We need a pass-through washer-extractor for hospital laundries, the kind that stands in the wall between the soiled room and the clean room. Dirty linen goes in on one side and comes out washed and spun on the other. We expect to sell about 40 a year. Build cost should stay near €70,000, so don't count on tooling that 40 machines can't pay back.

It should wash at least 180 kg of dry linen at a time, at ten litres of drum per kilo, and spin at 240 g or more. Staff load by hand all day, so I want a clear opening of at least 280 x 600 mm, with its lower lip no higher than 1.1 m. The two doors must never be open together, and no open gap may be left around the machine between the rooms. The wash water is hot and alkaline, up to 90 °C. About 500 litres of free water has to be gone within 30 seconds before the spin.

The space is 2.7 m wide, 2.4 m front to back with the doors shut, and 3.0 m high. The empty machine may weigh 6 tonnes. These are ordinary floors, so with 20 kg of linen out of balance at 0.6 m radius, the shaking force into the floor must stay under 5 kN. If power or air fails, the drum has to stop and stay put. Nobody may get a finger into the drive (ISO 13857). The building gives us 400 V three-phase, 2 in hot and cold water, 1-1/4 in steam at up to 8 bar, compressed air at 6 bar, and a floor trench for the drain.

## Design

## What the spin demands

At ten litres per kilo, 180 kg needs 1,800 litres. A drum 1,524 mm across and 1,118 mm deep holds 2,040 litres gross, about 2,000 net, so 200 kg. At 560 rpm the rim sees (58.6 rad/s)² × 0.762 m = 2,620 m/s², or 267 g.

The same speed turns 20 kg at 0.6 m into 20 × 3,439 × 0.6 = 41 kN, rotating nine times a second. That force settles the mounting, the shaft and the bearings.

## Getting linen through two opposite ends

Both ends must open, so the drum cannot hang from one bearing. A shaft carries it at both ends and the doors sit beside the shaft. Three partitions make three pockets of about 68 kg each, so the load cannot all gather on one side.

| Choice | Taken | Rejected, and why |
| --- | --- | --- |
| Where to load | Sector doors in the flat ends | Doors in the curved wall: a wet pocket of 136 kg at 0.5 m presses outward with 234 kN, much of it on the door. An end door feels only the linen's sideways push, and its own 17 kN |
| Mounting | Shell hung on four springs | Rigid feet: all 41 kN reaches the floor |
| Reduction, 6.2 to 1 | Three belt stages | Two stages: a 178 mm motor pulley runs at 32 m/s, near the usual limit for grey iron, and its 592 mm wheel clears the floor by 63 mm |
| Last stage | Belts at both ends, six ribs each | One end: twelve ribs need a 312 mm wide pulley overhanging the bearing, against 160 mm |
| Shell ends | 20 mm plate with a gusset | 30 mm plate: about 470 kg more, which uses up the mass margin |

## Doors beside the shaft

The shell door is centred at 143°, upper left, opposite the last belts at -42°. The main pulley's rim radius of 170 mm stays inside the door's inner edge at 245 mm. With a pocket brought to the door, its opening is 353 mm deep in the middle and 644 mm wide at its narrow side, with the lower lip about 0.93 m from the floor. The outer edge is an arc, so a full 600 mm of width has 282 mm of depth. With the inner edge 32 mm further from the shaft it would have only 250 mm.

An inflated seal closes the 8 mm gap to the shell. Some 2.98 m of seal, bearing over 18 mm at 0.13 MPa, pushes the door out with 7 kN. The arm lies 288 mm above the shaft, close to the centre of that push at about 263 mm. The free end is held by a 20 mm plunger, which takes 7 × 649/1,052 = 4.3 kN. A spring drives the plunger home and air withdraws it, so a door stays locked when air fails. Each keeper carries a switch for the controller.

The 4 mm pocket doors hinge on the hub side. A welded ledge takes their 17 kN in the spin, so the hinges don't.

## A drum that stands the spin

The skin is 3 mm stainless. Wet linen of 408 kg, taken as all at the rim, presses on it with 0.20 MPa, which gives 51 MPa of hoop stress; its own mass adds 16 MPa. A row of eighteen 10 mm holes leaves 84% of the length, so the weakest section sees 79 MPa.

The shaft is a 140 × 10 mm tube with a solid stub in each end. With the 20 kg at one end of the drum, the near bearing takes 36 kN of its pull and about 5 kN of dead weight, 186 mm from the drum head. Belt pull, taken as 7 kN a side, adds 1.3 kN·m. The tube alone then sees 8.9 kN·m / 124 cm³ = 72 MPa. 304 yields at about 210 MPa, but neither sum counts the peaks at holes and welds; fatigue there has to be worked out.

The clean-side bearing locates the shaft. The soil-side one is a toroidal roller bearing that lets it grow. Two lip seals face the bath and a third guards the bearing, with a leak-off hole between. The two are EPDM, fitted with silicone grease, because hot alkali attacks ordinary FKM. The third is FKM, because bearing grease swells EPDM.

## Hanging 3.35 tonnes

Each spring has 18 mm wire, a 78 mm mean diameter and 20 coils: 110 N/mm. Compressed 75 mm, four of them carry 3.35 t, the estimated hung mass. The natural frequency is 1.8 Hz, against 9.3 Hz in the spin. The 20 kg then moves the shell 20 × 600/3,760 = 3.2 mm. Pistons in oil-filled tubes damp the run-up, and a switch stops a spin that sways the shell about 5.5 mm. In the spin each piston also forces 1.5 litres of oil a second through two 5 mm holes and a 0.55 mm rim gap. At 40 °C that takes about 2 bar on 80 cm², or 1.6 kN.

The motor and all the belts ride on the shell, so its movement doesn't change their tension.

## Drive, brake and drain

A 30 kW inverter motor gives 195 N·m up to 1,470 rpm, or 1,200 N·m at the drum. In the spin it turns at 3,450 rpm, where 30 kW leaves 83 N·m. One pocket of wet linen pulls the drum round with 136 × 9.81 × 0.42 = 560 N·m, only 91 N·m at the motor. The brake disc therefore sits on the motor shaft. A spring applies it and air frees it.

The drain bore is 200 mm, but under the shell the water passes a gap only 71 mm high and 260 mm wide, or 0.0185 m². At 0.3 m mean head that lets through 0.5 × 0.0185 × 2.43 = 22 litres a second. A 100 mm bore would need 52 s.

## Forty machines without tooling

The cost aim rules out dies and special castings. Plate is cut, folded and welded, and the drive uses catalogue bushings, belts and bearings.

| Pieces | Material | Process and what it asks |
| --- | --- | --- |
| Legs, beams, deck, bulkheads | S235, 10 mm | Laser, fold, weld, paint; holes clear of bends |
| Shell ends | 304, 20 mm | Cut from plate; each end welded from two pieces |
| Shell wrapper | 304, 4 mm | Three rolled thirds; ports cut in the flat |
| Drum skin, heads, partitions, pocket doors | 304, 3 to 6 mm | Punch or laser, roll, weld; plain margins at the seams |
| Stub shafts, bearing carriers | 304 | Turn, then grind the bearing seats |
| Pulleys | Cast iron | Turn from bar or plain blanks; all grooves at 36° |
| Idler shaft, jackshaft | C45 | Turn, mill round-ended keyways |
| Guards, control boxes | DC01, 2 mm | Laser, fold, weld, paint; corner reliefs |

Bought: motor, inverter, brake calipers and actuator, bearings, shaft seals, belts, taper bushings, springs' rods and nuts, door seals, latches, valves, switches and glass.

## Order of assembly

1. Weld the shell and bolt on the clean end. Each end brings its shaft seals.
2. Weld the drum on its shaft, slide it in and bolt on the soil end. The ends must unbolt because the drum passes no other opening.
3. Fit the bearings and the idler shaft, then the deck with motor, brake, jackshaft and first belts.
4. Hang the shell on its rods and close the frame around it.
5. Fit the other pulleys and belts, guards, doors, control boxes and pipes.

## Check against the brief

| Target | Verdict |
| --- | --- |
| 180 kg | Met: about 200 kg |
| 240 g | Met: 267 g at 560 rpm |
| Opening 280 × 600 mm | Met: 282 mm deep over the full 600 mm, and 353 mm in the middle |
| Lip below 1.1 m | Met: about 0.93 m |
| Doors never open together | To be tested: bolts and switches are there, the rule lies in the controller. The latches' air valves are also fed through one changeover relay, which can power only one at a time, and each is wired through the other door's switch, so that no program fault frees both |
| No gap between the rooms | Open until an M6 hole high in the rear head plate is plugged, and the glue and sealant, which aren't in the model yet, are added: the rubber boot runs all round the clean end. Its front edge is to be glued to the shell end, so that no gap opens when the shell moves on its springs. Below it a bulkhead 155 mm high stands on the floor between the rear legs, where the space under the shell would stay open. A plate fills the corner notch high in each rear leg. Sealant closes the seams to floor and wall, the slots round the idler bearing and the cable bushes in the clean end |
| 90 °C alkaline wash | To be tested: bath parts are 304, and the seals that face the bath EPDM |
| 500 litres in 30 s | To be tested: about 22 s estimated |
| 2.7 × 2.4 × 3.0 m | Met: 2.44 × 2.14 × 2.69 m over handles, guards and pipes |
| 6 t | To be weighed: estimated 4 to 5.5 t |
| Under 5 kN to the floor | Probably missed: the springs pass about 1.4 kN, but four dampers add some 6 kN. Their piston holes must be resized to suit both run-up and spin, then tested |
| Stops and holds on failure | To be worked out, then tested: the brake must hold 91 N·m at the motor, and its cast-iron disc stand a rim speed of 54 m/s and the heat of a full stop |
| Finger-safe drive | Missed in places: the front guards have 5 mm wire cloth behind their windows and the clean-side guard is plain sheet. The side skirt ends 5 mm above the floor, and a bulkhead between the front feet closes the 115 mm under the soil end, through which an arm could reach the idler shaft. It is 130 mm high, because the guard's lower wall sinks with the shell to 139 mm. But slots of 15 to 23 mm stay behind the lower guard wall, under the hood's lower edge and round the clean-side idler shaft, and the first belts and the brake disc on top have no cover. Covers for all of these have to be worked out that leave the shell free to move on its springs and the motor its air |
| Services | Connections match; steam line for 8 bar still to be pressure-tested |
| €70,000 | Not costed, so parts and hours must be priced before release; stock plate and catalogue drive parts serve it, solid stainless ends work against it |

Open points, to be changed as noted or put to the buyer, whose answer isn't in yet:

- Linen and bath sink the shell by more than its 15 mm of travel, so it washes resting on its buffers. After draining it sits about 9 mm down, which leaves 6 mm for the spin. The run-up through 1.8 Hz can swing it further than the spin does, and freshly drained linen holds more water, so the travel has to be worked out together with the dampers.
- Nothing clamps the shell during loading, so it gives when leaned on.
- The shaft seals run on the stubs without wear sleeves; a worn stub is a major repair.
- Laundries are wet and 400 V can kill, so the control box doors close on foam gaskets, the fan and outlet filter are splash-proof, and sealant fills the cable bushes. Should the filters halve the fan's 300 m³/h, the inverter's 750 W would warm the air by 3.1 × 750/150 = 16 K. Until a spray test has proved the boxes, they need a dry corner.
- In the spin the linen also pushes sideways on the pocket doors. Two latches and two hinges hold each, so that one latch giving way doesn't free the door. But they aren't sized for that push, which is a miss: a door bursting open at 560 rpm could hurt someone. A test must show how hard the linen pushes, and latches and hinges be sized from it.

## Belts within reach, and latches not yet sized

The model below lacks four things: covers for the slots and the top drive, pocket latches and hinges sized from the linen's push, damper pistons that keep the floor force down, and the plug, glue and sealant that part the two rooms. All four hold up its release.

design.py (build123d, millimetres) builds the pieces and their assembly, and ends with product, the parts list, where each made piece names the folder of its shop programs. Its other words: bodies: what moves as one, the first standing still; joins: how the copies of a body hold; joints: a tree, each at 0 in the pose drawn; stops: copies that meet at the end of a range; couples: gears, screws, belts and cables; followers: pushed along until they touch; springs: their two ends; cables: drawn only; order: each copy with the way it comes from, and how far; show: about six seconds of the product at work; beside: lies by the product; yearly: how many are made in a year; spec: the ratings, loads, sizes and flows of such a product; tolerances: datums, sizes and fits that matter, by piece. Part 1 of 4:

FILE: design.py
"""Pass-through washer-extractor, size 60 x 44: a three-pocket cylinder in a shell that hangs on four spring cylinders."""

import re
from functools import cache
from math import acos, asin, atan2, cos, degrees, dist, hypot, radians, sin, tan

from build123d import *


weld_gap, tube_wall = 0.15, 10

# Frame
width, depth, height = 2200, 1560, 2400
frame_t, frame_r, beam_r = 10, 20, 15
leg_width, leg_flange, leg_top = 620, 175, 2150  # the front is welded from three plates
bend_top = 2100  # the brake bends no longer a corner
foot_w, foot_d, foot_t = 365, 330, 25
arch_toe, arch_side, arch_crown = [(735, 0), (735, foot_t), (874, 155), (874, 480)], [(835, 1100), (642, 1803)], 1881
beam_lap, sill_low, sill_top, beam_low, beam_ear = 110, 450, 1030, 1800, 2020
flank_y, beam_bolt_z, sill_bolt_z, top_bolt_z = 145, 1850, (490, 730, 975), 2080
corner_bolts = [(90, 2100), (245, 2100)]
guard_switch_bolts = [(195, 690), (350, 690), (467, 737), (394, 495), (475, 495)]
link_angle, link_holes = 12.5, 175
skirt_y, skirt_zs = 80, (75, 228, 381)
switch_at, switch_screws, switch_tip, switch_gap = (210, 560, 715), [(0, -15), (0, 15)], 50, 4  # the shell has 10 of room at the sides

# Shell; its end pieces are laid out from the middle of the end face, with z pointing away from the shell
axis_x, axis_z, shell_front, shell_length = width / 2, 1030, 30, 1280
shell_mid, shell_rear = shell_front + shell_length / 2, shell_front + shell_length
end_t, end_seam, end_low, end_top = 20, 295, -915, 955  # each end is welded from two plates
shell_r, shell_t, gasket_gap, ring_r, ring_t, bolt_r, bolt_step = 800, 4, 2.5, 850, 20, 830, 360 / 64
wrapper_length, third = shell_length - 2 * (end_t + gasket_gap), 120 - 0.01  # a rolled plate leaves a weld gap
inlet_angle, inlet_ys, sparger_angle, sparger_y = 125, (700, 830, 960), 235, 400
vent_angle, vent_y, vent_pipe_d = 108, 1130, 114.3  # keeps the shell free of pressure
wire_holes, sensor_xs, sensor_z = [(-665, 590), (430, 790)], (-440, -370), -800
sump_from, sump_to, sump_floor, sump_roof, sump_w, sump_t = -500, 160, -865, -710, 260, 3
drain_bolts, drain_x, drain_lift = [(y, z) for y in (-155, 155) for z in (-70, 70)], 195, 70
sight_at, sight_length, sight_w, pad_t = (-168, -490), 330, 40, 8
sight_studs = [(x, y) for x in (-42, 42) for y in (-115, 0, 115)] + [(x, y) for x in (-30, 30) for y in (-183, 183)]
sight_ticks = range(-150, 151, 25)
gusset_angle, gusset_h = 72, 146

# Suspension
hang_x, hang_y, travel = 110, 165, 15
shoe_top, stool_top, stool_w, stool_d, buffer_y = axis_z + end_low, 260, 170, 180, 60
rod_length, damper_d, damper_wall, damper_length = 2000, 114.3, 6, 585
spring_wire, spring_d, spring_coils, spring_free, spring_length = 18, 96, 20, 565, 490
bail_d, bail_r, bail_leg, bail_z = 6, 40, 145, leg_top + 95
spring_z = stool_top + damper_length - 35 - spring_length

# Cylinder
drum_r, drum_length, skin_t, head_t, partition_t, hub_d, hub_length = 762, 1118, 3, 6, 6, 140, 1160
perforation_d, perforation_pitch, perforation_rows, perforation_columns = 10, 60, 18, 25
head_z = -(shell_length - drum_length) / 2 + head_t
lid_chord, lid_r, lid_angle, lid_t, lid_hinges, lid_latch, latch_turn, lid_swing = 297, 690, 48, 4, 280, 640, 14, 97.5

# Main bearings, as (radius, z) outlines
boss_d, boss_h, carrier_d, carrier_pcd, carrier_top, cover_top = 300, 150, 220, 260, 170, 185
bearing_z, bearing_w, seal_zs, leak_z, grease_z, o_ring_z = 85, 46, (-15, -3, 43), 28, 75, 14
boss_outside, boss_inside = [(150, 0), (150, boss_h)], [(110, 0), (110, 124), (111, 126), (111, boss_h)]
carrier_outside = [(108, -20), (109.95, -14), (109.95, boss_h), (150, boss_h), (150, carrier_top)]
carrier_inside = [(76, -20), (75, -18), (75, 55), (65, 55), (65, 68), (82, 68), (82, 80), (89.98, 80), (89.98, 168), (91, carrier_top)]  # bearing seat 180 P7
cover_outside = [(89, 136.4), (89.9, 138), (89.9, carrier_top), (150, carrier_top), (150, cover_top)]
cover_inside = [(80, 136.4), (80, 167), (48, 167), (48, 173), (55, 173), (55, cover_top)]
stub_outside = [(58, -230), (59.9, -226), (59.9, -64), (60, -60), (60, 80), (58, bearing_z), (50.01, bearing_z), (50.01, 130), (50, 134), (50, 153), (48, 155), (45, 155),
                (45, 209), (43, 215), (37.5, 215), (37.5, 373), (35.5, 375)]  # bearing seat 100 m5
o_ring_groove, stub_relief = (106, o_ring_z - 3.4, o_ring_z + 3.4), (48.3, 129, 135)  # radius, from, to
stub_centre = [(0, -230), (0, 368), (4.05, 375)]
stub_thread = (100, 2, 131, 155)  # M100 x 2 for a KMK20 lock nut
stub_lands, carrier_seat = [(60, -60, 82), (50.01, bearing_z, 131)], (89.98, 80, 169)  # ground: radius, from, to

# Drive. V-belt sections: groove pitch, width at the rim, depth, rim over pitch line, rib depth, grooves, pulley width
B, C, groove_angle = (19, 16.3, 15, 4.5, 11, 9, 180), (25.4, 22.4, 20, 5, 14, 6, 160), 36
# Taper bushings: bore, taper diameter, taper length, flange diameter, screw circle, screw size and length
SF, E, F, J = (48, 79, 60, 122, 100, 10, 40), (69.85, 97, 60, 152, 127, 12, 45), (75, 112, 65, 168, 143, 14, 45), (100, 131, 85, 184, 159, 16, 50)
# Pulleys: pitch diameter, section, bushing, diameter of the recesses, depth of the outer recess
motor_pulley, jack_wheel, jack_pulley = (152, B, SF, 100, 0), (279, B, E, 230, 45), (203, C, E, 158, 0)
idler_wheel, main_pulley = (368, C, J, 305, 40), (330, C, F, 270, 45)  # the stepped idler is two pulleys
idler_pitch, idler_d, jack_d, motor_d, cap_pcd = 178, 100, 69.85, 48, 124  # the jackshaft is 2-3/4 in
keys = {48: (14, 9, 5.5, 56), jack_d: (20, 12, 7.5, 70), 75: (20, 12, 7.5, 70), 100: (28, 16, 10, 90)}  # DIN 6885: width, height, seat, length
belt_angle, idler_reach, inner_belt_z, outer_belt_z, shaft_end = -42, 995, 46, 215, 375
idler_at = (idler_reach * cos(radians(belt_angle)), idler_reach * sin(radians(belt_angle)))
jack_at, motor_at, first_belt_y, motor_front, motor_length = (650, 1120), (185, 1120), 960, 350, 580
first_belt_z = shell_front - first_belt_y
jack_span, jack_keys = (first_belt_z - B[6], inner_belt_z + C[6] + 26), (inner_belt_z + 140, first_belt_z - 110)
idler_keys, main_key_z = (inner_belt_z + 80, shaft_end - 60, -shell_length - shaft_end + 60), outer_belt_z + 95
unit_bolts = [(x, y) for x in (-105, 105) for y in (-105, 105)]
idler_slide, motor_slide, take_up_length, take_up_z = (-10, 17), (-25, 45), 100, 12  # along the belts, to fit and tension them
deck_z, deck_from, deck_to, deck_w, rail_from, pivot_x, stud_x, stud_y, shelf_z = 1950, 935, 2030, 1190, 670, 720, 1965, 125, 1750
deck_ribs, stud_length, seat_h = (1280, 1560), 380, 14
block_ys, block_h, block_bolts, motor_h = (140, 860), 95, [(-130, 0), (130, 0)], 200
motor_bolts = [(x, y) for x in (-159, 159) for y in (-133, 133)]
disc_outside, disc_inside, disc_y = [(150, 0), (150, 12), (45, 12), (45, 59), (44, 60)], [(25, 0), (24, 1), (24, 59), (25, 60)], 305
caliper_angles, caliper_r, caliper_bolts = (162, 198), 180, [(0, -30), (0, 30)]
actuator_at, actuator_bolts = (1020, 720), [(0, -210), (0, 210)]

# Shell doors
door_angle, door_half, door_lap, door_r, door_hub_r, door_swing = 143, 54, 50, 765, 245, 90
seal_gap, rim_t, leaf_t = 8, 30, 10
door_face = seal_gap + rim_t + leaf_t
hinge_x, hinge_z, hinge_low, hinge_length, hinge_d, pin_d = 300, 180, 198, 564, 100, 25
arm_y, arm_w, arm_line = 288, 144, [(-765, 85), (-510, 85), (-510, 125), (75, 125), (255, 200)]
web_x, web_top, rib_ys, collar_y = 30, 755, (0, 545), 642
air_hole, stem_at, bumper_z, bumper_h = (-28, 85), (723, 180), 100, 15
bolt_d, bolt_z, bolt_stroke, latch_x, latch_screws = 20, 115, 40, -690, [(x, y) for x in (-25, 25) for y in (-35, 35)]
bush_outside, bush_inside = [(50, 0), (50, 5), (39.85, 5), (39.85, 43), (39, 45)], [(13.6, 0), (12.6, 1), (12.6, 44), (13.6, 45)]
cap_outside, cap_inside = [(57, 0), (57, 10), (50.7, 10), (50.7, 44), (49.7, 45)], [(13, 0), (13, 45)]
piston_outside, piston_inside = [(49.6, 0), (50.6, 1), (50.6, 19), (49.6, 20)], [(12.5, 0), (12.5, 20)]

# Guards; the slanting ones are laid out along the belt, as (along, across, out)
sheet_t, guard_z, guard_back, back_gap, upright_z, hood_d = 2, 415, 152, 3, 220, 215
guard_head = [(-80, 185), (-190, 77), (-190, -77), (-80, -185)]
guard_nose, guard_hip, guard_tail = (1100, 105, guard_z), (1025, 255, 290), (1210, 100, 260)
rear_tail, bulkhead = [(1040, -125), (1118, -45), (1118, 45), (1040, 125)], [(366, -213), (366, 213)]
head_window = [(-157, 58), (-157, -58), (-70, -145), (112, -135), (112, 135), (-70, 145)]
tail_window = [(455, -112), (1025, -75), (1025, 75), (455, 112)]
small_window, long_window = [(30, 200), (250, 200), (250, 345), (30, 360)], [(450, 55), (1050, 55), (1050, 262), (450, 328)]
hood_outline, hood_window = [(1500, 1663), (2057, 1586), (1975, height), (1500, height)], [(1655, 1750), (1882, 1750), (1842, 2226), (1655, 2226)]
upright_window = [(505, -40), (785, -235), (714, 518), (505, 518)]
upright_x, upright_top, lug_z, lug_ys, rear_lugs = 414, (875, 670), 190, (70, 500), (-200, 200)
bracket_along, bracket_bolts, hatch_at = 325, [(300, 85), (300, 275)], 292
hood_screws, hood_feet = (25, 430, 715), (60, 440)
mesh_pitch, mesh_hole, mesh_border = (48, 24), (40, 20), 20
boot_path = [(205, 150), (262, 1300), (428, 1960), (1982, 1960), (2030, 150)]
boot_screws = [(193, 300), (242, 1250), (520, 1979), (1900, 1979), (2020, 1250), (2046, 300), (500, 133), (1100, 133), (1700, 133)]  # left leg, right leg, bulkhead

# Control boxes: y and z of the middle, width, height, depth. Doors: box, offset, width, height, side of the hinges
main_box, relay_box, logic_box = (880, 1410, 990, 760, 155), (1162, 752, 425, 515, 120), (730, 855, 390, 310, 120)
box_doors = [(main_box, -235.5, 465, 740, -1), (main_box, 235.5, 465, 740, 1), (relay_box, 0, 381, 495, -1), (logic_box, 0, 346, 290, 1)]
box_door_d, box_latch, box_swing, barrel_d = 22, 47, 150, 16
units = [(1110, 1410, 250, 640, 125), (1162, 752, 220, 340, 70), (760, 855, 170, 180, 70)]  # inverter, relays, controller
placard, nameplate, side_plate, small_side_plate = (100, 105), (132, 85), (75, 195), (60, 100)
placard_at, nameplates_at, isolator_at, door_switches = (0, 232), [(-28, -308), (118, -308)], (-148, -192), [(115, 0), (115, -86)]
side_plate_at, small_side_plate_at = (280, 50), (28, 50)
vent, vent_d, vents = (200, 200), 166, [(130, -180), (130, 190)]
conduit_ports, logic_ports, relay_ports, supply_at, air_at = [(525, 1660), (525, 1600), (525, 1540)], [(625, 790), (625, 860)], range(-140, 141, 70), (250, 50), (-110, 50)
breaker_at, breaker_screws, saddles_at = (1285, 1400), [(0, -72), (0, 72)], {0: (-165, -40), 3: (105, 48)}
cover_ys, cover_z, cover_screws = (335, 1380), 1855, (385, 800, 1215)
panel_at, panel_size, panel_t = (183, 1687), (210, 596), 3
panel_screws = [(x, y) for x in (-97, 97) for y in (-288, -110, 110, 288)]
selectors, stop_button, buttons = [(42, 203), (-62, 132)], (15, 132), [(0, 66), (-60, -262), (62, -262)]
lamps, display_y, keypad_y = [(-68, 203), (-34, 203), (-42, 42), (0, -262)], -5, -142

# Pipes
water_d, water_wall, steam_d, steam_wall, socket = 60.3, 2, 42.4, 3.2, 15
port_d, nipple_length = water_d + 2 * weld_gap, 40 + 2 * socket
water_runs, riser_top, valve_y, stand_ys = [(75, 372, 2365), (150, 430, 2200)], 2620, 605, (437, 537)
down_ys, down_length, pipe_rail_z, flush_ys, flush_low = (712, 855), 400, 2145, (985, 1066), 1960
steam_x, steam_z, steam_elbow_y, steam_bracket_y, steam_bolts = -100, 400, 755, 878, [(922, 470), (922, 530)]

# Metric fasteners: across flats, head height, nut height, pitch, clearance hole
HEX = {6: (10, 4, 5.2, 1, 6.6), 8: (13, 5.3, 6.8, 1.25, 9), 10: (16, 6.4, 8.4, 1.5, 11), 12: (18, 7.5, 10.8, 1.75, 13.5),
       14: (21, 8.8, 12.8, 2, 15.5), 16: (24, 10, 14.8, 2, 17.5), 20: (30, 12.5, 18, 2.5, 22), 24: (36, 15, 21.5, 3, 25)}
LOW, HIGH, CUT = (Align.CENTER, Align.CENTER, Align.MIN), (Align.CENTER, Align.CENTER, Align.MAX), Mode.SUBTRACT


# Features that many pieces share

def polar(r, angle):
    return r * cos(radians(angle)), r * sin(radians(angle))


def circle_of(d, count, start=0):
    return [polar(d / 2, start + 360 * k / count) for k in range(count)]


def corners(size, inset):
    return [(x * (size[0] / 2 - inset), y * (size[1] / 2 - inset)) for x in (-1, 1) for y in (-1, 1)]


def holes(d, points=((0, 0),), plane=Plane.XY, reach=40):
    with Locations(plane), Locations(*points):
        Cylinder(d / 2, 2 * reach, mode=CUT)


def tapped(d, deep, points, plane):
    """Blind threads, with the tap drill three pitches deeper."""
    with Locations(plane), Locations(*points):
        Cylinder(d / 2, deep, align=HIGH, mode=CUT)
        Cylinder(round(d - HEX[d][3], 1) / 2, deep + 3 * HEX[d][3], align=HIGH, mode=CUT)


def rod(d, low, high, mode=Mode.ADD, plane=Plane.XY):
    with Locations(plane.offset(low)):
        Cylinder(d / 2, high - low, align=LOW, mode=mode)


def block(xs, ys, zs, mode=Mode.ADD):
    with Locations((sum(xs) / 2, sum(ys) / 2, zs[0])):
        Box(xs[1] - xs[0], ys[1] - ys[0], zs[1] - zs[0], align=LOW, mode=mode)


def prism(outline, t, plane=Plane.XY):
    return Solid.extrude(plane * Face(Wire.make_polygon(outline)), plane.z_dir * t)


def turned(outside, inside=None):
    inside = inside or [(0, outside[0][1]), (0, outside[-1][1])]
    return Solid.revolve(Face(Wire.make_polygon([(r, 0, z) for r, z in outside + inside[::-1]])), 360, Axis.Z)


def groove(r, low, high):
    add(turned([(r + 5, low), (r + 5, high)], [(r, low), (r, high)]), mode=CUT)


def folded(t, r, *panels):
    """Bent sheet from the corners of its panels. Each panel starts on an edge of an earlier one; the metal lies on the side from which the first runs anticlockwise."""
    panels, folds, bends = [[Vector(*p) for p in panel] for panel in panels], [], []
    normal = lambda p: sum((p[k - 1].cross(p[k]) for k in range(len(p))), Vector()).normalized()
    on_edge = lambda a, b, p: (p - a).length + (p - b).length - (a - b).length < 1e-6
    for k, child in enumerate(panels[1:], 1):
        parent, i = next((p, i) for p in panels[:k] for i in range(len(p)) if all(on_edge(p[i - 1], p[i], c) for c in child[:2]))
        edge = (parent[i] - parent[i - 1]).normalized()
        if (child[1] - child[0]).dot(edge) > 0:
            child[:] = child[1::-1] + child[:1:-1]
        n, m = normal(parent), normal(child)
        angle = atan2(n.cross(m).dot(edge), n.dot(m))
        folds.append((parent, i, child, edge, n, angle, r + t if angle < 0 else -r))
    for parent, i, child, edge, n, angle, radius in folds:
        for p, corner, beside in ((parent, i - 1, i - 2), (parent, i, (i + 1) % len(parent)), (child, 0, -1), (child, 1, 2)):
            side = p[beside] - p[corner]
            p[corner] += side * abs(radius * tan(angle / 2)) / side.cross(edge).length
    for parent, i, child, edge, n, angle, radius in folds:
        a = parent[i - 1] + edge * max(0, (child[1] - parent[i - 1]).dot(edge))
        b = parent[i] + edge * min(0, (child[0] - parent[i]).dot(edge))
        section = Face(Wire.make_polygon([a, b, b + n * t, a + n * t]))
        bends.append(Solid.revolve(section, abs(degrees(angle)), Axis(a + n * radius, edge * angle)))
    flats = [Solid.extrude(Face(Wire.make_polygon(p)), normal(p) * t) for p in panels]
    return flats[0].fuse(*bends, *flats[1:], tol=1e-4)


def strip(t, r, path, low, high):
    """A strip bent along a path in the XY plane, with the metal to its right."""
    return folded(t, r, *[[(*a, high), (*a, low), (*b, low), (*b, high)] for a, b in zip(path, path[1:])])


def tray(w, h, deep):
    """A pan that opens toward +z."""
    base, gap = [Vector(x * w / 2, y * h / 2) for x, y in ((-1, -1), (1, -1), (1, 1), (-1, 1))], sheet_t + 0.3
    edges = [(a + (b - a).normalized() * gap, b - (b - a).normalized() * gap) for a, b in zip(base, base[1:] + base[:1])]
    return folded(sheet_t, sheet_t, base, *[[a, b, b + (0, 0, deep), a + (0, 0, deep)] for a, b in edges])


def tube(d, wall, length):
    with BuildPart() as p:
        rod(d, 0, length)
        rod(d - 2 * wall, 0, length, CUT)
    return p.part


def plate(outline, t, d=0, points=((0, 0),)):
    with BuildPart() as p:
        add(prism(outline, t))
        if d:
            holes(d, points)
    return p.part


def rectangle(w, h):
    return [(-w / 2, -h / 2), (w / 2, -h / 2), (w / 2, h / 2), (-w / 2, h / 2)]


# Frame

def arch():
    with BuildSketch() as s:
        with BuildLine():
            Polyline((0, 0), *arch_toe)
            ThreePointArc(arch_toe[-1], *arch_side)
            TangentArc((0, arch_crown), arch_side[-1], tangent=(1, 0))
            Line((0, arch_crown), (0, 0))
        make_face()
        fillet(s.vertices().sort_by_distance(arch_side[-1])[0], 55)
        mirror(about=Plane.YZ)
    return s.sketch


def hood_wall_places():
    """The two walls of the hood: each runs down from its top corner, with z pointing away from the frame."""
    low_left, low_right, top_right, top_left = [Vector(x, 0, z) for x, z in hood_outline]
    return [Plane(top - (0, 0, 6), low - top, (0, -1, 0)) for top, low in ((top_left, low_left), (top_right, low_right))]


def hood_points(alongs, inset):
    return [[(p.X, p.Z) for p in (wall.from_local_coords((s, hand * inset)) for s in alongs)] for wall, hand in zip(hood_wall_places(), (1, -1))]


def leg(hand, threads=(), *openings):
    """A corner leg from its outer corner; threads and openings are measured from that corner."""
    face = [(0, foot_t), (0, bend_top), (35, bend_top), (35, leg_top + 10), (0, leg_top + 10), (0, height), (leg_width, height), (leg_width, foot_t)]
    flange = [(0, foot_t), (0, bend_top), (35, bend_top), (35, leg_top), (leg_flange, leg_top), (leg_flange, foot_t)]
    with BuildPart() as p:
        add(folded(frame_t, frame_r, [(x, 0, z) for x, z in face], [(0, y, z) for y, z in flange]))
        with BuildSketch(Plane.XZ):
            with Locations((axis_x, 0)):
                add(arch())
            for middle, size in openings:
                with Locations(middle):
                    RectangleRounded(*size, 10)
        extrude(amount=-frame_t, mode=CUT)
        holes(25, corner_bolts, Plane.XZ)
        holes(25, [(flank_y, top_bolt_z)], Plane.YZ)
        holes(17.5, [(flank_y, z) for z in (*sill_bolt_z, beam_bolt_z)], Plane.YZ)
        holes(8, [(skirt_y, z) for z in skirt_zs], Plane.YZ)
        for d, points in threads:
            holes(d, points, Plane.XZ)
        if hand < 0:
            mirror(about=Plane.YZ, mode=Mode.REPLACE)
    return p.part


def make_panel_leg():
    return leg(1, [(4, [(panel_at[0] + x, panel_at[1] + y) for x, y in panel_screws])], (panel_at, (170, 566)))


def make_drive_leg():  # behind the guards it is cut out for the jackshaft and for a bolt of the idler bearing
    return leg(-1, [(6, [(width - x, z) for x, z in hood_points(hood_feet, 40)[1]])], ((axis_x - jack_at[0], axis_z + jack_at[1]), (120, 260)), ((210, 365), (80, 90)))


def make_rear_left_leg():
    return leg(-1, [(6, boot_screws[:3])])


def make_rear_right_leg():
    return leg(1, [(6, [(width - x, z) for x, z in boot_screws[3:6]])])


def make_head_plate():
    with BuildPart() as p:
        with BuildSketch():
            with Locations((0, height - 350)):
                Rectangle(width - 2 * leg_width, 700)
            add(arch(), mode=CUT)
        extrude(amount=frame_t)
        holes(6, [(x - axis_x, z) for x, z in hood_points(hood_feet, 40)[0]])
    return p.part


def make_foot():
    with BuildPart() as p:
        block((0, foot_w), (0, foot_d), (0, foot_t))
        holes(60, [(250, 170)])
        holes(24, [(60, 190), (300, 70)])
        holes(16, [(hang_x, buffer_y), (hang_x, depth - shell_rear - shell_front + buffer_y)])
    return p.part


def make_shim():
    return plate(rectangle(150, 150), frame_t, 18, corners((150, 150), 25) + [(0, 0)])

def box_bolts(box):
    return [(box[0] + y, box[1] + z) for y, z in corners((box[2] - 40, box[3]), 42)]


def unit_screws(unit):
    return [(unit[0], unit[1] + k * (unit[3] / 2 + 18)) for k in (-1, 1)]


flank_threads = [p for box in (main_box, relay_box, logic_box) for p in box_bolts(box)] + [p for unit in units for p in unit_screws(unit)]


def make_sill():
    """The lower side panel; x runs along the flank."""
    a, b = beam_lap, depth - beam_lap
    with BuildPart() as p:
        add(prism([(a, sill_low), (b, sill_low), (b, sill_top), (1355, sill_top), (1355, 1100), (405, 1100), (405, sill_top), (a, sill_top)], frame_t))
        holes(17.5, [(y, z) for y in (flank_y, depth - flank_y) for z in sill_bolt_z] + guard_switch_bolts)
        holes(8, [q for q in flank_threads if q[1] < main_box[1]] + steam_bolts)
        holes(50, logic_ports)
    return p.part

def make_beam():
    """The upper side panel, with an ear at each end that is bolted to the front of the leg."""
    a, b, near, far = beam_lap, depth - beam_lap, frame_t, depth - frame_t
    web = [(a, beam_low), (405, beam_low), (405, 1720), (1355, 1720), (1355, beam_low), (b, beam_low), (b, beam_ear),
           (far, beam_ear), (far, leg_top), (near, leg_top), (near, beam_ear), (a, beam_ear)]
    ears = [[(0, y, beam_ear), (0, y, leg_top), (280, y, leg_top), (280, y, beam_ear)] for y in (near, far)]
    with BuildPart() as p:
        add(folded(frame_t, beam_r, [(0, y, z) for y, z in web], *ears))
        holes(25, [(x - frame_t, z) for x, z in corner_bolts], Plane.XZ, 2 * depth)
        holes(25, [(y, top_bolt_z) for y in (flank_y, depth - flank_y)], Plane.YZ)
        holes(17.5, [(y, beam_bolt_z) for y in (flank_y, depth - flank_y)], Plane.YZ)
        holes(8, [q for q in flank_threads if q[1] > main_box[1]], Plane.YZ)
        holes(6, [(y, cover_z + 28) for y in cover_screws], Plane.YZ)
    return p.part


def make_skirt():  # keeps hands from the idler shaft
    return plate([(50, 5), (depth - 50, 5), (depth - 50, sill_low + 5), (50, sill_low + 5)], sheet_t, 9, [(y, z) for y in (skirt_y, depth - skirt_y) for z in skirt_zs])


def bulkhead_outline(top):
    """It closes an arch from the floor up."""
    (a, low), (b, high) = arch_toe[1:3]
    side = [(x - weld_gap, z) for x, z in (*arch_toe[:2], (a + (b - a) * (top - low) / (high - low), top))]
    return [(axis_x + x, z) for x, z in side] + [(axis_x - x, z) for x, z in side[::-1]]


def make_bulkhead():  # carries the boot
    return plate(bulkhead_outline(arch_toe[2][1]), frame_t, 6, boot_screws[6:])


def make_front_bulkhead():  # lower, because the guard sinks with the shell
    return plate(bulkhead_outline(130), frame_t)


def make_notch_plate():  # fills the notch at the end of a rear leg's bend
    return plate(rectangle(35 - 2 * weld_gap, leg_top + 10 - bend_top - 2 * weld_gap), frame_t)


def make_extension_bracket():
    return plate([(0, 0), (230, 0), (310, height - leg_top), (0, height - leg_top)], frame_t)


def make_lifting_link():
    with BuildPart() as p:
        with BuildSketch():
            with Locations((link_holes / 2, 0)):
                RectangleRounded(link_holes + 84, 72, 8)
        extrude(amount=frame_t)
        holes(25, [(0, 0), (link_holes, 0)])
    return p.part


def make_switch_bracket():  # carries the excursion switch
    with BuildPart() as p:
        add(folded(frame_t, beam_r, [(0, 170, 660), (0, 360, 660), (0, 360, 460), (0, 560, 460), (0, 560, 770), (0, 170, 770)],
                   [(0, 560, 660), (0, 560, 770), (230, 560, 770), (230, 560, 660)]))
        holes(17.5, guard_switch_bolts, Plane.YZ)
        with BuildSketch(Plane.XZ.offset(-switch_at[1])), Locations((switch_at[0] - 2 * frame_t, switch_at[2])), Locations(*switch_screws):
            SlotOverall(24, 7.5)
        extrude(amount=frame_t, mode=CUT)
    return p.part


def make_excursion_switch():
    with BuildPart() as p:
        block((-60, 30), (-25, 25), (0, 35))
        rod(12.1, 8, 30, CUT, Plane.YZ.shift_origin((0, 0, 18)))
        holes(6.6, switch_screws)
    return p.part


def make_excursion_plunger():
    with BuildPart() as p:
        rod(12, 15, switch_tip)
        fillet(p.edges().sort_by(Axis.Z)[-1], 5.5)
    return p.part


def make_striker():  # its edge trips the switch when the shell sways, its ramp when the shell jumps
    x, y = switch_at[0] + switch_tip + switch_gap - axis_x, switch_at[2] - axis_z
    with BuildPart() as p:
        with BuildSketch():
            Polygon((x, y + 30), (x, y - 3), (x - 12, y - 24), (x - 12, y - 35), (x + 140, y - 35), (x + 140, y + 30), align=None)
            Circle(shell_r + shell_t + weld_gap, mode=CUT)
        extrude(amount=frame_t)
    return p.part


def make_boot():
    with BuildPart() as p:
        for low, high, wide in ((0, 4, 34), (4, depth - frame_t - shell_rear, 4)):
            add(prism(inset(boot_path, -wide), high - low, Plane.XY.offset(low)))
        add(prism(boot_path[::-1], depth), mode=CUT)
        holes(6.6, boot_screws)
    return p.part



def make_hanger():
    cheeks = [[(0, y, 0), (140, y, 0), (140, y, -75), (0, y, -120)] for y in (-70, 70)]
    with BuildPart() as p:
        add(folded(frame_t, beam_r, [(0, -70, 0), (0, 70, 0), (140, 70, 0), (140, -70, 0)], *cheeks))
        holes(25, [(hang_x - 2 * frame_t, 0)])
    return p.part


def make_stool():
    half, high = stool_w / 2, stool_top - shoe_top
    with BuildPart() as p:
        add(strip(frame_t, beam_r, [(-half, 0), (-half, high), (half, high), (half, 0)], 0, stool_d))
    return p.part


def make_shoe():
    return plate(rectangle(stool_w + 10, stool_d + end_t), frame_t)


def make_buffer():
    with BuildPart() as p:
        add(turned([(45, 0), (45, 45), (38, shoe_top - frame_t - travel - foot_t)]))
        rod(16, -20, 0)
    return p.part


def make_damper_tube():  # filled with 10W-30 oil
    with BuildPart() as p:
        add(tube(damper_d, damper_wall, damper_length))
        holes(13.5, [(0, damper_length - 20)], Plane.XZ, damper_d)
    return p.part


def make_damper_cap():
    with BuildPart() as p:
        add(turned(cap_outside, cap_inside))
        for side in (Plane.XZ, Plane.XZ.reverse()):
            tapped(12, 22, [(0, 0)], Plane(side.z_dir * cap_outside[2][0] + (0, 0, 30), z_dir=side.z_dir))
    return p.part


def make_damper_piston():  # its two holes meter the oil, and its nuts are set so that the shell hangs level
    with BuildPart() as p:
        add(turned(piston_outside, piston_inside))
        holes(5, circle_of(54, 2, 90))
    return p.part


def make_spring():
    return tube(spring_d, spring_wire, spring_length)


def make_bail_plate():
    with BuildPart() as p:
        Box(110, 50, 20, align=LOW)
        holes(24)
        holes(bail_d + 0.2, circle_of(2 * bail_r, 2))
    return p.part


def make_bail():
    with BuildPart() as p:
        with BuildLine(Plane.XZ) as path:
            Line((-bail_r, 0), (-bail_r, bail_leg))
            CenterArc((0, bail_leg), bail_r, 0, 180)
            Line((bail_r, bail_leg), (bail_r, 0))
        with BuildSketch(), Locations((-bail_r, 0)):
            Circle(bail_d / 2)
        sweep(path=path.line)
    return p.part


# Shell

ring_angles = [180 + k * bolt_step for k in range(32)] + [2 * k * bolt_step for k in range(16)]
ring_bolts = [polar(bolt_r, a) for a in ring_angles]


def sector(half, lap, r, hub_r, corner):
    """A sector about +x between two radii, its straight edges moved out by lap."""
    with BuildSketch() as s:
        apex = Vector(-lap / sin(radians(half)), 0)
        Polygon(apex, apex + polar(3 * r, -half), apex + polar(3 * r, half), align=None)
        Circle(r, mode=Mode.INTERSECT)
        Circle(hub_r, mode=CUT)
        if corner:
            fillet(s.vertices().filter_by(lambda v: abs(v.Y) > 1), corner)
    return s.sketch


def door_outline(inset):
    return sector(door_half, door_lap - inset, door_r - inset, door_hub_r + inset, max(35 - inset, 15))


def idler_slots(d, points=((0, 0),), angle=belt_angle):
    with Locations(Rot(Z=angle) * Pos(idler_reach + sum(idler_slide) / 2, 0)), Locations(*points):
        SlotOverall(d + idler_slide[1] - idler_slide[0], d, mode=CUT)


def end_plate(outline):
    with BuildPart() as p:
        with BuildSketch():
            Polygon(*outline, align=None)
            add(door_outline(40), rotation=door_angle, mode=CUT)
            Circle(carrier_d / 2 + 2, mode=CUT)
            idler_slots(idler_d + 12)
            idler_slots(25, unit_bolts)
            with Locations(sight_at):
                SlotOverall(sight_length, sight_w, rotation=90, mode=CUT)
        extrude(amount=end_t)
        holes(17.5, ring_bolts)
        holes(22, [(pivot_x - axis_x, deck_z - 30 - axis_z)])
        holes(40, wire_holes)
    return p.part


def make_lower_end_plate():
    return end_plate([(-1075, end_low), (1075, end_low), (1075, -730), (910, end_seam), (-855, end_seam), (-1075, -730)])


def make_upper_end_plate():
    return end_plate([(-855, end_seam), (910, end_seam), (910, end_top), (-690, end_top)])


def rolled(r, t, length):
    """A third of a shell about +x."""
    return Solid.revolve(Face(Wire.make_polygon([(r, 0, 0), (r + t, 0, 0), (r + t, 0, length), (r, 0, length)])), third, Axis.Z).rotate(Axis.Z, -third / 2)


def wrapper_ports(middle, d, angle, *ys):
    return [(d + 2 * weld_gap, angle - middle, shell_rear - end_t - gasket_gap - y) for y in ys]


inlet_ports = wrapper_ports(150, water_d, inlet_angle, *inlet_ys) + wrapper_ports(150, vent_pipe_d, vent_angle, vent_y)
sparger_ports, sump_slot = wrapper_ports(270, steam_d, sparger_angle, sparger_y), (18, 220)


def wrapper(ports=(), slot=None):
    with BuildPart() as p:
        add(rolled(shell_r, shell_t, wrapper_length))
        for d, angle, z in ports:
            holes(d, plane=Plane((*polar(shell_r, angle), z), z_dir=polar(1, angle)))
        if slot:
            add(prism([(0, 0), polar(900, -slot[0] / 2), polar(900, slot[0] / 2)], slot[1], Plane.XY.offset((wrapper_length - slot[1]) / 2)), mode=CUT)
    return p.part


def make_plain_wrapper():
    return wrapper()


def make_inlet_wrapper():
    return wrapper(inlet_ports)


def make_drain_wrapper():
    return wrapper(sparger_ports, sump_slot)


def flange(step):
    with BuildPart() as p:
        with BuildSketch():
            add(sector(45, -0.25, ring_r, shell_r + shell_t + weld_gap, 0), rotation=45 - bolt_step / 2)
        extrude(amount=ring_t)
        holes(16, [polar(bolt_r, k * step) for k in range(round(90 / step))])
    return p.part


def make_lower_flange():
    return flange(bolt_step)


def make_upper_flange():
    return flange(2 * bolt_step)


def make_shell_gasket():
    with BuildPart() as p:
        add(tube(2 * ring_r, ring_r - shell_r, 3))
        holes(17.5, ring_bolts)
    return p.part


def make_inlet_stub():
    return tube(water_d, water_wall, 100)


def make_vent_pipe():
    return tube(vent_pipe_d, water_wall, 200)


def make_sensor(probe):
    with BuildPart() as p:
        add(turned([(4, -probe), (4, -16), (10, -16), (10, 0), (13, 0), (13, 70), (6, 70), (6, 85)]))
        add(hexagon(30, 10))
    return p.part


def make_sump():
    half, end_h = sump_w / 2, -(shell_r + shell_t + 0.3) * cos(asin(sump_to / (shell_r + shell_t)))
    sides = [[(sump_from, y, sump_floor), (sump_to - 0.3, y, sump_floor), (sump_to - 0.3, y, sump_roof), (sump_from, y, sump_roof)] for y in (-half, half)]
    with BuildPart() as p:
        add(folded(sump_t, sump_t, [(sump_from, -half, sump_floor), (sump_from, half, sump_floor), (sump_to, half, sump_floor), (sump_to, -half, sump_floor)], *sides,
                   [(sump_to, 0.3 - half, sump_floor), (sump_to, half - 0.3, sump_floor), (sump_to, half - 0.3, end_h), (sump_to, 0.3 - half, end_h)]))
        holes(2 * (shell_r + shell_t) + 0.4, plane=Plane.XZ, reach=sump_w)
        holes(22, [(x, sensor_z) for x in sensor_xs], Plane.XZ.offset(-half))
    return p.part


def make_sump_roof():
    r = shell_r + shell_t + weld_gap
    reach = -sump_from - r * sin(acos(-(sump_roof + sump_t) / r))
    return plate([(0, -sump_w / 2 - sump_t), (reach, -sump_w / 2 - sump_t), (reach, sump_w / 2 + sump_t), (0, sump_w / 2 + sump_t)], sump_t)


def drain_face(t, d):
    with BuildPart() as p:
        with BuildSketch():
            RectangleRounded(350, 195, 15)
            RectangleRounded(sump_w - 6, sump_roof - sump_floor - 6, 6, mode=CUT)
        extrude(amount=t)
        holes(d, drain_bolts)
    return p.part


def make_sump_flange():
    return drain_face(12, 12)


def make_drain_gasket():
    return drain_face(3, 13.5)


def make_drain_valve():
    """From the middle of its flange; the outlet points down."""
    high, seat = (sump_roof - sump_floor) / 2, Plane((-drain_x, 0, 0))
    with BuildPart() as p:
        block((-drain_x - 130, 0), (-140, 140), (-high - 3, high + 3))
        fillet(p.edges().filter_by(Axis.Z).group_by(Axis.X)[0], 10)
        add(Plane.YZ.offset(-12) * drain_face(12, 13.5))
        rod(206, -high - 65, -high, plane=seat)
        rod(90, high, high + 130, plane=seat)
        rod(28, 0, 152, plane=Plane((-drain_x + 10, 0, 30), z_dir=(-1, 0, 0)))
        block((-drain_x - 124, 0), (3 - sump_w / 2, sump_w / 2 - 3), (3 - high, high - 3), CUT)
        rod(200, -high - 65, 0, CUT, seat)
        rod(25.2, 0, high + 40 + drain_lift, CUT, seat)
    return p.part


def make_drain_poppet():
    with BuildPart() as p:
        rod(225, 0, 14)
        rod(25, 14, sump_roof - sump_floor + 37)
    return p.part


def sight_layer(t, hole, window=True):
    with BuildPart() as p:
        with BuildSketch():
            RectangleRounded(112, sight_length + 76, 32)
            if window:
                SlotOverall(sight_length, sight_w, rotation=90, mode=CUT)
        extrude(amount=t)
        holes(hole, sight_studs)
    return p.part


def make_sight_pad():  # it carries the studs, so that no thread leads into the bath
    return sight_layer(pad_t, 6)


def make_sight_gasket():
    return sight_layer(3, 7)


def make_sight_glass():
    return sight_layer(10, 10, False)


def make_sight_frame():
    with BuildPart() as p:
        add(sight_layer(4, 6.6))
        with Locations(*[(sight_w / 2 + 8, y, 4) for y in sight_ticks]):
            Box(10, 0.3, 0.3, align=HIGH, mode=CUT)
    return p.part


def make_gusset():
    return plate([(0, 0), (720, 0), (720, gusset_h), (440, gusset_h), (0, 45)], 15)


# Main bearings

def make_bearing_boss():
    with BuildPart() as p:
        add(turned(boss_outside, boss_inside))
        tapped(16, 30, circle_of(carrier_pcd, 8, 22.5), Plane.XY.offset(boss_h))
        holes(10.2, [(0, leak_z)], Plane.YZ.offset(130))
        holes(10, [(0, grease_z)], Plane.YZ.offset(-130))
    return p.part


def make_bearing_carrier():
    with BuildPart() as p:
        add(turned(carrier_outside, carrier_inside))
        groove(*o_ring_groove)
        holes(17.5, circle_of(carrier_pcd, 8, 22.5), Plane.XY.offset(carrier_top))
        holes(10.2, [(0, leak_z)], Plane.YZ.offset(90))
        holes(6.8, [(0, grease_z)], Plane.YZ.offset(-90))
    return p.part


def make_bearing_cover():
    with BuildPart() as p:
        add(turned(cover_outside, cover_inside))
        holes(17.5, circle_of(carrier_pcd, 8, 22.5), Plane.XY.offset(carrier_top))
    return p.part


def make_o_ring():
    with BuildPart() as p:
        Torus(108.5, 2.5)
    return p.part


def lip_seal(bore, d):
    with BuildPart() as p:
        add(turned([(d / 2, 0), (d / 2, 12)], [(bore / 2, 0), (bore / 2, 3), (bore / 2 + 3, 12)]))
    return p.part


def make_lock_nut():
    with BuildPart() as p:
        add(tube(130, 15, 18))
        with PolarLocations(65, 4):
            Box(8, 10, 40, mode=CUT)
    return p.part


def make_grease_nipple():
    with BuildPart() as p:
        add(hexagon(11, 4))
        rod(10, -6, 0)
        add(turned([(2.5, 4), (2.5, 8), (3.25, 9.5), (2, 12)]))
    return p.part


# Cylinder

def keyseat(d, z):
    w, _, seat, length = keys[d]
    return extrude(Plane((d / 2 - seat, 0, z), (0, 0, 1), (1, 0, 0)) * key_outline(w, length), seat, mode=CUT)


def key_outline(w, length):
    with BuildSketch() as s:
        SlotOverall(length, w)
    return s.sketch


def keyway(d):
    w, h, seat, _ = keys[d]
    block((0, d / 2 + h - seat + 0.3), (-w / 2, w / 2), (-100, 200), CUT)


def make_key(d):
    with BuildPart() as p:
        extrude(key_outline(keys[d][0], keys[d][3]), keys[d][1])
    return p.part


def make_stub_shaft():  # the through shaft is a tube with a stub welded in each end
    """The seals run on the shaft itself, without wear sleeves."""
    with BuildPart() as p:
        add(turned(stub_outside, stub_centre))
        groove(*stub_relief)
        keyseat(F[0], main_key_z)
    return p.part


def make_hub_tube():
    return tube(hub_d, tube_wall, hub_length)


def make_partition():
    return plate([(hub_d / 2, 0), (drum_r - 0.2, 0), (drum_r - 0.2, drum_length), (hub_d / 2, drum_length)], partition_t)


perforation_step = degrees(perforation_pitch / (drum_r + skin_t / 2))


def make_drum_skin():
    with BuildPart() as p:
        add(rolled(drum_r, skin_t, drum_length))
        with Locations((0, 0, drum_length / 2)):
            with PolarLocations(drum_r, perforation_columns, -perforation_step * (perforation_columns - 1) / 2, perforation_step * perforation_columns):
                with Locations(Rot(Y=90)), GridLocations(perforation_pitch, 0, perforation_rows, 1):
                    Cylinder(perforation_d / 2, 20, mode=CUT)
    return p.part


def lid_outline(inset):
    with BuildSketch() as s:
        add(sector(lid_angle, -inset, lid_r - inset, 100, 0))
        with Locations((lid_chord + inset, 0)):
            Rectangle(lid_r, 2 * lid_r, align=(Align.MAX, Align.CENTER), mode=CUT)
        fillet(s.vertices().filter_by(lambda v: abs(v.Y) > 1), 30)
    return s.sketch


def make_drum_head():
    with BuildPart() as p:
        with BuildSketch():
            add(sector(60, -0.2, drum_r + skin_t, hub_d / 2 + weld_gap, 0))
            add(lid_outline(20), mode=CUT)
        extrude(amount=head_t)
    return p.part


def make_pocket_door():
    with BuildPart() as p:
        extrude(lid_outline(0), lid_t)
        holes(22.5, [polar(lid_latch, k * latch_turn) for k in (-1, 1)])
    return p.part


def make_pocket_ledge():
    """Welded against the shut door, so that it and not the hinges takes the door's 17 kN in the spin."""
    with BuildPart() as p:
        extrude(sector(35, 0, lid_r + 25, lid_r + weld_gap, 0), 8)
    return p.part


def make_hinge_pin_half():
    with BuildPart() as p:
        add(turned([(3, -50), (barrel_d / 2, -42), (barrel_d / 2, 0), (4.95, 0), (4.95, 28)]))
    return p.part


def make_hinge_cap_half():
    with BuildPart() as p:
        add(turned([(barrel_d / 2, 0), (barrel_d / 2, 42), (3, 50)], [(5, 0), (5, 30), (0, 30), (0, 50)]))
    return p.part


def latch_body(grip):
    with BuildPart() as p:
        add(turned([(11, -grip), (11, 0), (16, 0), (16, 5), (13, 8)], [(6, -grip), (6, 8)]))
    return p.part


def latch_handle(grip, reach, cam_t=4):
    """The lever points along -y."""
    with BuildPart() as p:
        rod(11.9, -grip, 8)
        block((-4, 4), (-4, 4), (-grip - cam_t, -grip))
        rod(24, 8, reach)
        add(prism([(0, reach - 16), (0, reach), (-115, reach - 4), (-115, reach - 11)], 14, Plane.YZ.offset(-7)))
    return p.part


def latch_cam(t=4):
    with BuildPart() as p:
        with BuildSketch():
            with Locations((16, 0)):
                SlotOverall(52, 20)
            Rectangle(8, 8, mode=CUT)
        extrude(amount=-t)
    return p.part


# Drive

def rim_r(pitch, section):
    return pitch / 2 + section[3]


def groove_places(section):
    return [section[6] / 2 + (k - (section[5] - 1) / 2) * section[0] for k in range(section[5])]


def vee(section, z, deep):
    """A groove or rib, as (height over the rim, z)."""
    top, foot = section[1] / 2, section[1] / 2 - deep * tan(radians(groove_angle / 2))
    return [(0, z - top), (-deep, z - foot), (-deep, z + foot), (0, z + top)]


def rim(pitch, section):
    r = rim_r(pitch, section)
    return [(r, 0), *[(r + h, z) for at in groove_places(section) for h, z in vee(section, at, section[2])], (r, section[6])]


def plain_rim(pitch, section):
    return rim(pitch, section)[::4 * section[5] + 1]

def belt_grooves(pitch, section):
    """Rim radius, places, width at the top and at the foot, depth."""
    return rim_r(pitch, section), groove_places(section), section[1], 2 * vee(section, 0, section[2])[2][1], section[2]


def pulley_inside(pitch, section, bushing, recess, sunk):
    """The taper is 1 in 16."""
    face = section[6] - sunk
    back = face - bushing[2]
    bore = [(recess / 2, 0), (recess / 2, back), ((bushing[1] - bushing[2] / 16) / 2, back), (bushing[1] / 2, face)]
    return bore + [(recess / 2, face), (recess / 2, section[6])] * bool(sunk)


def pulley(size):
    with BuildPart() as p:
        add(turned(rim(*size[:2]), pulley_inside(*size)))
        tapped(size[2][5], size[2][6] - 18, circle_of(size[2][4], 3, 60), Plane.XY.offset(size[1][6] - size[4]))
    return p.part


def make_motor_pulley():
    return pulley(motor_pulley)


def make_jack_wheel():
    return pulley(jack_wheel)


def make_jack_pulley():
    return pulley(jack_pulley)


def make_idler_wheel():
    return pulley(idler_wheel)


def make_main_pulley():
    return pulley(main_pulley)


idler_inside = [(59, 0), (59, 40), (51, 40), (50.05, 41), (50.05, C[6] - 1), (51, C[6])]


def make_idler_pulley():
    with BuildPart() as p:
        add(turned(rim(idler_pitch, C), idler_inside))
        keyway(idler_d)
        tapped(10, 20, circle_of(cap_pcd, 3, 60), Plane.XY.offset(C[6]))
    return p.part


def make_idler_cap():
    with BuildPart() as p:
        rod(152, 0, 10)
        holes(22)
        holes(11, circle_of(cap_pcd, 3, 60))
    return p.part


def set_screw_seat(r, z):
    return Plane((*polar(r, 240), z), z_dir=polar(1, 240))


def collar(d, bore, length):
    """The turning ring of a bearing unit, with a set screw near its end."""
    with BuildPart() as p:
        add(tube(d, (d - bore) / 2, length))
        rod(10, 0, d, CUT, set_screw_seat(0, 14))
    return p.part

def make_bushing(size):
    """From the pulley's face; its screws draw the slit taper shut on the shaft."""
    bore, d, length, flange_d, pcd, screw_d, _ = size
    with BuildPart() as p:
        add(turned([((d - length / 16) / 2, -length), (d / 2 + 0.125, 4), (flange_d / 2, 4), (flange_d / 2, 24)], [(bore / 2, -length), (bore / 2, 24)]))
        keyway(bore)
        holes(HEX[screw_d][4], circle_of(pcd, 3, 60))
        rod(10, 0, flange_d, CUT, set_screw_seat(0, 14))
        with Locations(Rot(Z=120)):
            Box(flange_d, 3, 4 * length, align=(Align.MIN, Align.CENTER, Align.CENTER), mode=CUT)
    return p.part


def make_belt(section, first, second, span):
    """A set of banded belts from a pulley at the origin to one on +x."""
    ribs = [q for at in groove_places(section) for q in vee(section, at, section[4])]
    outline = [(1, ribs[0][1]), *[q for k in range(0, len(ribs), 4) for q in [(1, ribs[k][1])] * bool(k) + ribs[k:k + 4] + [(1, ribs[k + 3][1])]], (4, ribs[-1][1]), (4, ribs[0][1])]
    a, b = rim_r(first, section), rim_r(second, section)
    angle = degrees(acos((a - b) / span))
    cut_at = lambda x, r, turn: Face(Wire.make_polygon([(x + polar(r + h, turn)[0], polar(r + h, turn)[1], z) for h, z in outline]))
    with BuildPart() as p:
        add(Solid.revolve(cut_at(0, a, angle), 360 - 2 * angle, Axis.Z))
        add(Solid.revolve(cut_at(span, b, -angle), 2 * angle, Axis((span, 0, 0), (0, 0, 1))))
        for turn in (angle, -angle):
            add(Solid.extrude(cut_at(0, a, turn), Vector(span, 0) + polar(b - a, turn)))
    return p.part


def make_idler_shaft():
    with BuildPart() as p:
        rod(idler_d, -shell_length - shaft_end, shaft_end)
        for z in idler_keys:
            keyseat(idler_d, z)
        for end in (Plane.XY.offset(shaft_end), Plane.XY.reverse().offset(shell_length + shaft_end)):
            tapped(20, 40, [(0, 0)], end)
    return p.part


def make_jackshaft():
    with BuildPart() as p:
        rod(jack_d, *jack_span)
        for z in jack_keys:
            keyseat(jack_d, z)
    return p.part


def make_flange_unit():
    with BuildPart() as p:
        with BuildSketch():
            RectangleRounded(265, 265, 28)
        extrude(amount=25)
        rod(200, 25, 68)
        holes(130.1, reach=70)
        holes(25, unit_bolts)
    return p.part


def make_take_up_bar():
    return plate(rectangle(50, 260), 15, 22, [(0, y) for _, y in unit_bolts[:2]])


def make_take_up_lug():
    return plate(rectangle(36, 2 * take_up_z), 20, 12)


def make_pillow_block():
    with BuildPart() as p:
        block((-160, 160), (-45, 45), (0, 32))
        block((-88, 88), (-45, 45), (32, block_h))
        rod(180, -55, 55, plane=Plane.XZ.shift_origin((0, 0, block_h)))
        holes(95.1, [(0, block_h)], Plane.XZ, 60)
        holes(22, block_bolts)
    return p.part


def make_pedestal():
    high = axis_z + jack_at[1] - block_h - deck_z
    with BuildPart() as p:
        add(strip(frame_t, beam_r, [(-185, 0), (-185, high), (185, high), (185, 0)], -60, 60))
        holes(22, block_bolts, Plane.XZ.offset(-high))
    return p.part


def make_deck():
    """From the top face, on the shell's middle plane. The motor slides in the slots to tension its belts."""
    with BuildPart() as p:
        add(strip(frame_t, beam_r, [(deck_from, -80), (deck_from, 0), (deck_to, 0), (deck_to, -80)], -deck_w / 2, deck_w / 2).rotate(Axis.X, 90))
        with BuildSketch():
            with Locations((axis_x + motor_at[0] + sum(motor_slide) / 2, motor_front + motor_length / 2 - shell_mid)), Locations(*motor_bolts):
                SlotOverall(motor_slide[1] - motor_slide[0] + 30, 17.5)
        extrude(amount=-frame_t, mode=CUT)
        holes(34, [(stud_x, k * (shell_mid - stud_y)) for k in (-1, 1)])
        holes(12, [(actuator_at[0] + x, actuator_at[1] + y - shell_mid) for x, y in actuator_bolts])
    return p.part


def make_deck_rail():
    """It steps up over the shell's flange, so that the deck can sink to slacken the second belts."""
    knee = deck_from - 100
    return plate([(rail_from, -30), (knee, -30), (deck_from, 0), (deck_to, 0), (deck_to, 80), (deck_from, 80), (knee, 30), (rail_from, 30)], 25, 22, [(pivot_x, 0)])


def make_deck_rib():
    return plate(rectangle(deck_w, 75), frame_t)


def make_stud_shelf():
    return plate([(-45, 0), (45, 0), (45, 115), (-45, 115)], 20, 25, [(0, stud_y - shell_front - end_t)])


motor_flange = circle_of(216, 4, 45)


def make_motor():
    """From the middle of its brake end, with the pulley end toward -z."""
    feet = Plane((0, -motor_h, -motor_length / 2), (1, 0, 0), (0, 1, 0))
    with BuildPart() as p:
        rod(370, -motor_length, 0)
        fillet(p.edges().filter_by(GeomType.CIRCLE), 30)
        with Locations((0, 0, -motor_length / 2)), PolarLocations(185, 13, -30, 260):
            Box(24, 6, motor_length - 120)
        block((-190, 190), (-motor_h, 22 - motor_h), (-motor_length / 2 - 170, -motor_length / 2 + 170))
        block((-110, 110), (-motor_h, -130), (-motor_length / 2 - 170, -motor_length / 2 + 170))
        block((-70, 70), (170, 235), (-motor_length / 2 - 70, -motor_length / 2 + 70))
        holes(motor_d + 0.2, reach=motor_length)
        holes(17.5, motor_bolts, feet, 25)
        tapped(12, 24, motor_flange, Plane.XY)
    return p.part


motor_keys = (motor_front - disc_y + 30, motor_front - first_belt_y - B[6] + 15)


def make_motor_shaft():
    with BuildPart() as p:
        rod(motor_d, motor_front - first_belt_y - B[6] - 26, motor_front - disc_y + 62)
        for z in motor_keys:
            keyseat(motor_d, z)
    return p.part


def make_brake_disc():
    with BuildPart() as p:
        add(turned(disc_outside, disc_inside))
        keyway(motor_d)
        holes(10, [(0, 38)], Plane.YZ.offset(-35), 15)
    return p.part


def make_caliper_plate():
    with BuildPart() as p:
        add(prism([(130, -130), (130, 130), (-60, 170), (-230, 150), (-230, -150), (-60, -170)], 12))
        holes(70)
        holes(13.5, motor_flange)
        for angle in caliper_angles:
            holes(10, caliper_bolts, Plane(Rot(Z=angle) * Pos(caliper_r, 0)))
    return p.part


def make_caliper():
    disc = motor_front - disc_y - 12
    with BuildPart() as p:
        block((-20, 16), (-45, 45), (0, 2 * disc + 12))
        with Locations((-48, 0)):
            Cylinder(32, 2 * disc + 12, align=LOW)
        block((-90, -24), (-45, 45), (disc - 0.3, disc + 12.3), CUT)
        holes(11, caliper_bolts, reach=100)
    return p.part


def make_brake_actuator():
    with BuildPart() as p:
        block((-35, 35), (-230, 230), (0, 8))
        block((-45, 45), (-175, 20), (8, 98))
        rod(40, -170, -20, plane=Plane.XZ.shift_origin((0, 0, 53)))
        block((-30, 30), (80, 160), (60, 150))
        holes(13.5, actuator_bolts)
    return p.part


# Shell doors; flat pieces of the arm and hinge lie in plan, as (across the shell, out from it)

def door_ring(outer, inner, t):
    with BuildPart() as p:
        with BuildSketch():
            add(door_outline(outer))
            add(door_outline(inner), mode=CUT)
        extrude(amount=t)
    return p.part


def make_door_seal():
    return door_ring(8, 32, 10)


def make_door_rim():
    with BuildPart() as p:
        add(door_ring(0, 45, rim_t))
        holes(8, [stem_at])
    return p.part


def make_door_leaf():
    with BuildPart() as p:
        extrude(door_outline(8), leaf_t)
        holes(8, [stem_at])
    return p.part


web_angle = degrees(atan2(hinge_z - door_face - 4.5, hinge_x - web_x))
web_length = hypot(hinge_z - door_face - 4.5, hinge_x - web_x) - hinge_d / 2


def make_door_web():
    return plate([(0, arm_y + arm_w / 2), (web_length, arm_y + arm_w / 2), (web_length, web_top), (0, web_top)], 10)


def make_lower_rib():
    return plate([(-748, door_face), (-258, door_face), (-258, door_face + 24), (-738, door_face + 24)], 12)


def make_upper_rib():
    knee = Vector(web_x - 5 / sin(radians(web_angle)) - 4.5 / tan(radians(web_angle)), door_face) + polar(15, web_angle)
    tip = knee + polar(web_length - 10, web_angle)
    return plate([(-505, door_face), (knee.X - 15, door_face), (knee.X, knee.Y), (tip.X, tip.Y), (tip.X - 8, tip.Y + 14), (0, door_face + 24), (-495, door_face + 24)], 12)


def make_arm_cheek():
    with BuildPart() as p:
        with BuildSketch():
            Polygon(*arm_line, (hinge_x, hinge_z), (hinge_x - 15, hinge_z - 48), (70, door_face), (arm_line[0][0], door_face), align=None)
            with Locations((hinge_x, hinge_z)):
                Circle(hinge_d / 2 + weld_gap, mode=CUT)
        extrude(amount=10, dir=(0, 0, 1))
        holes(20, [air_hole])
    return p.part
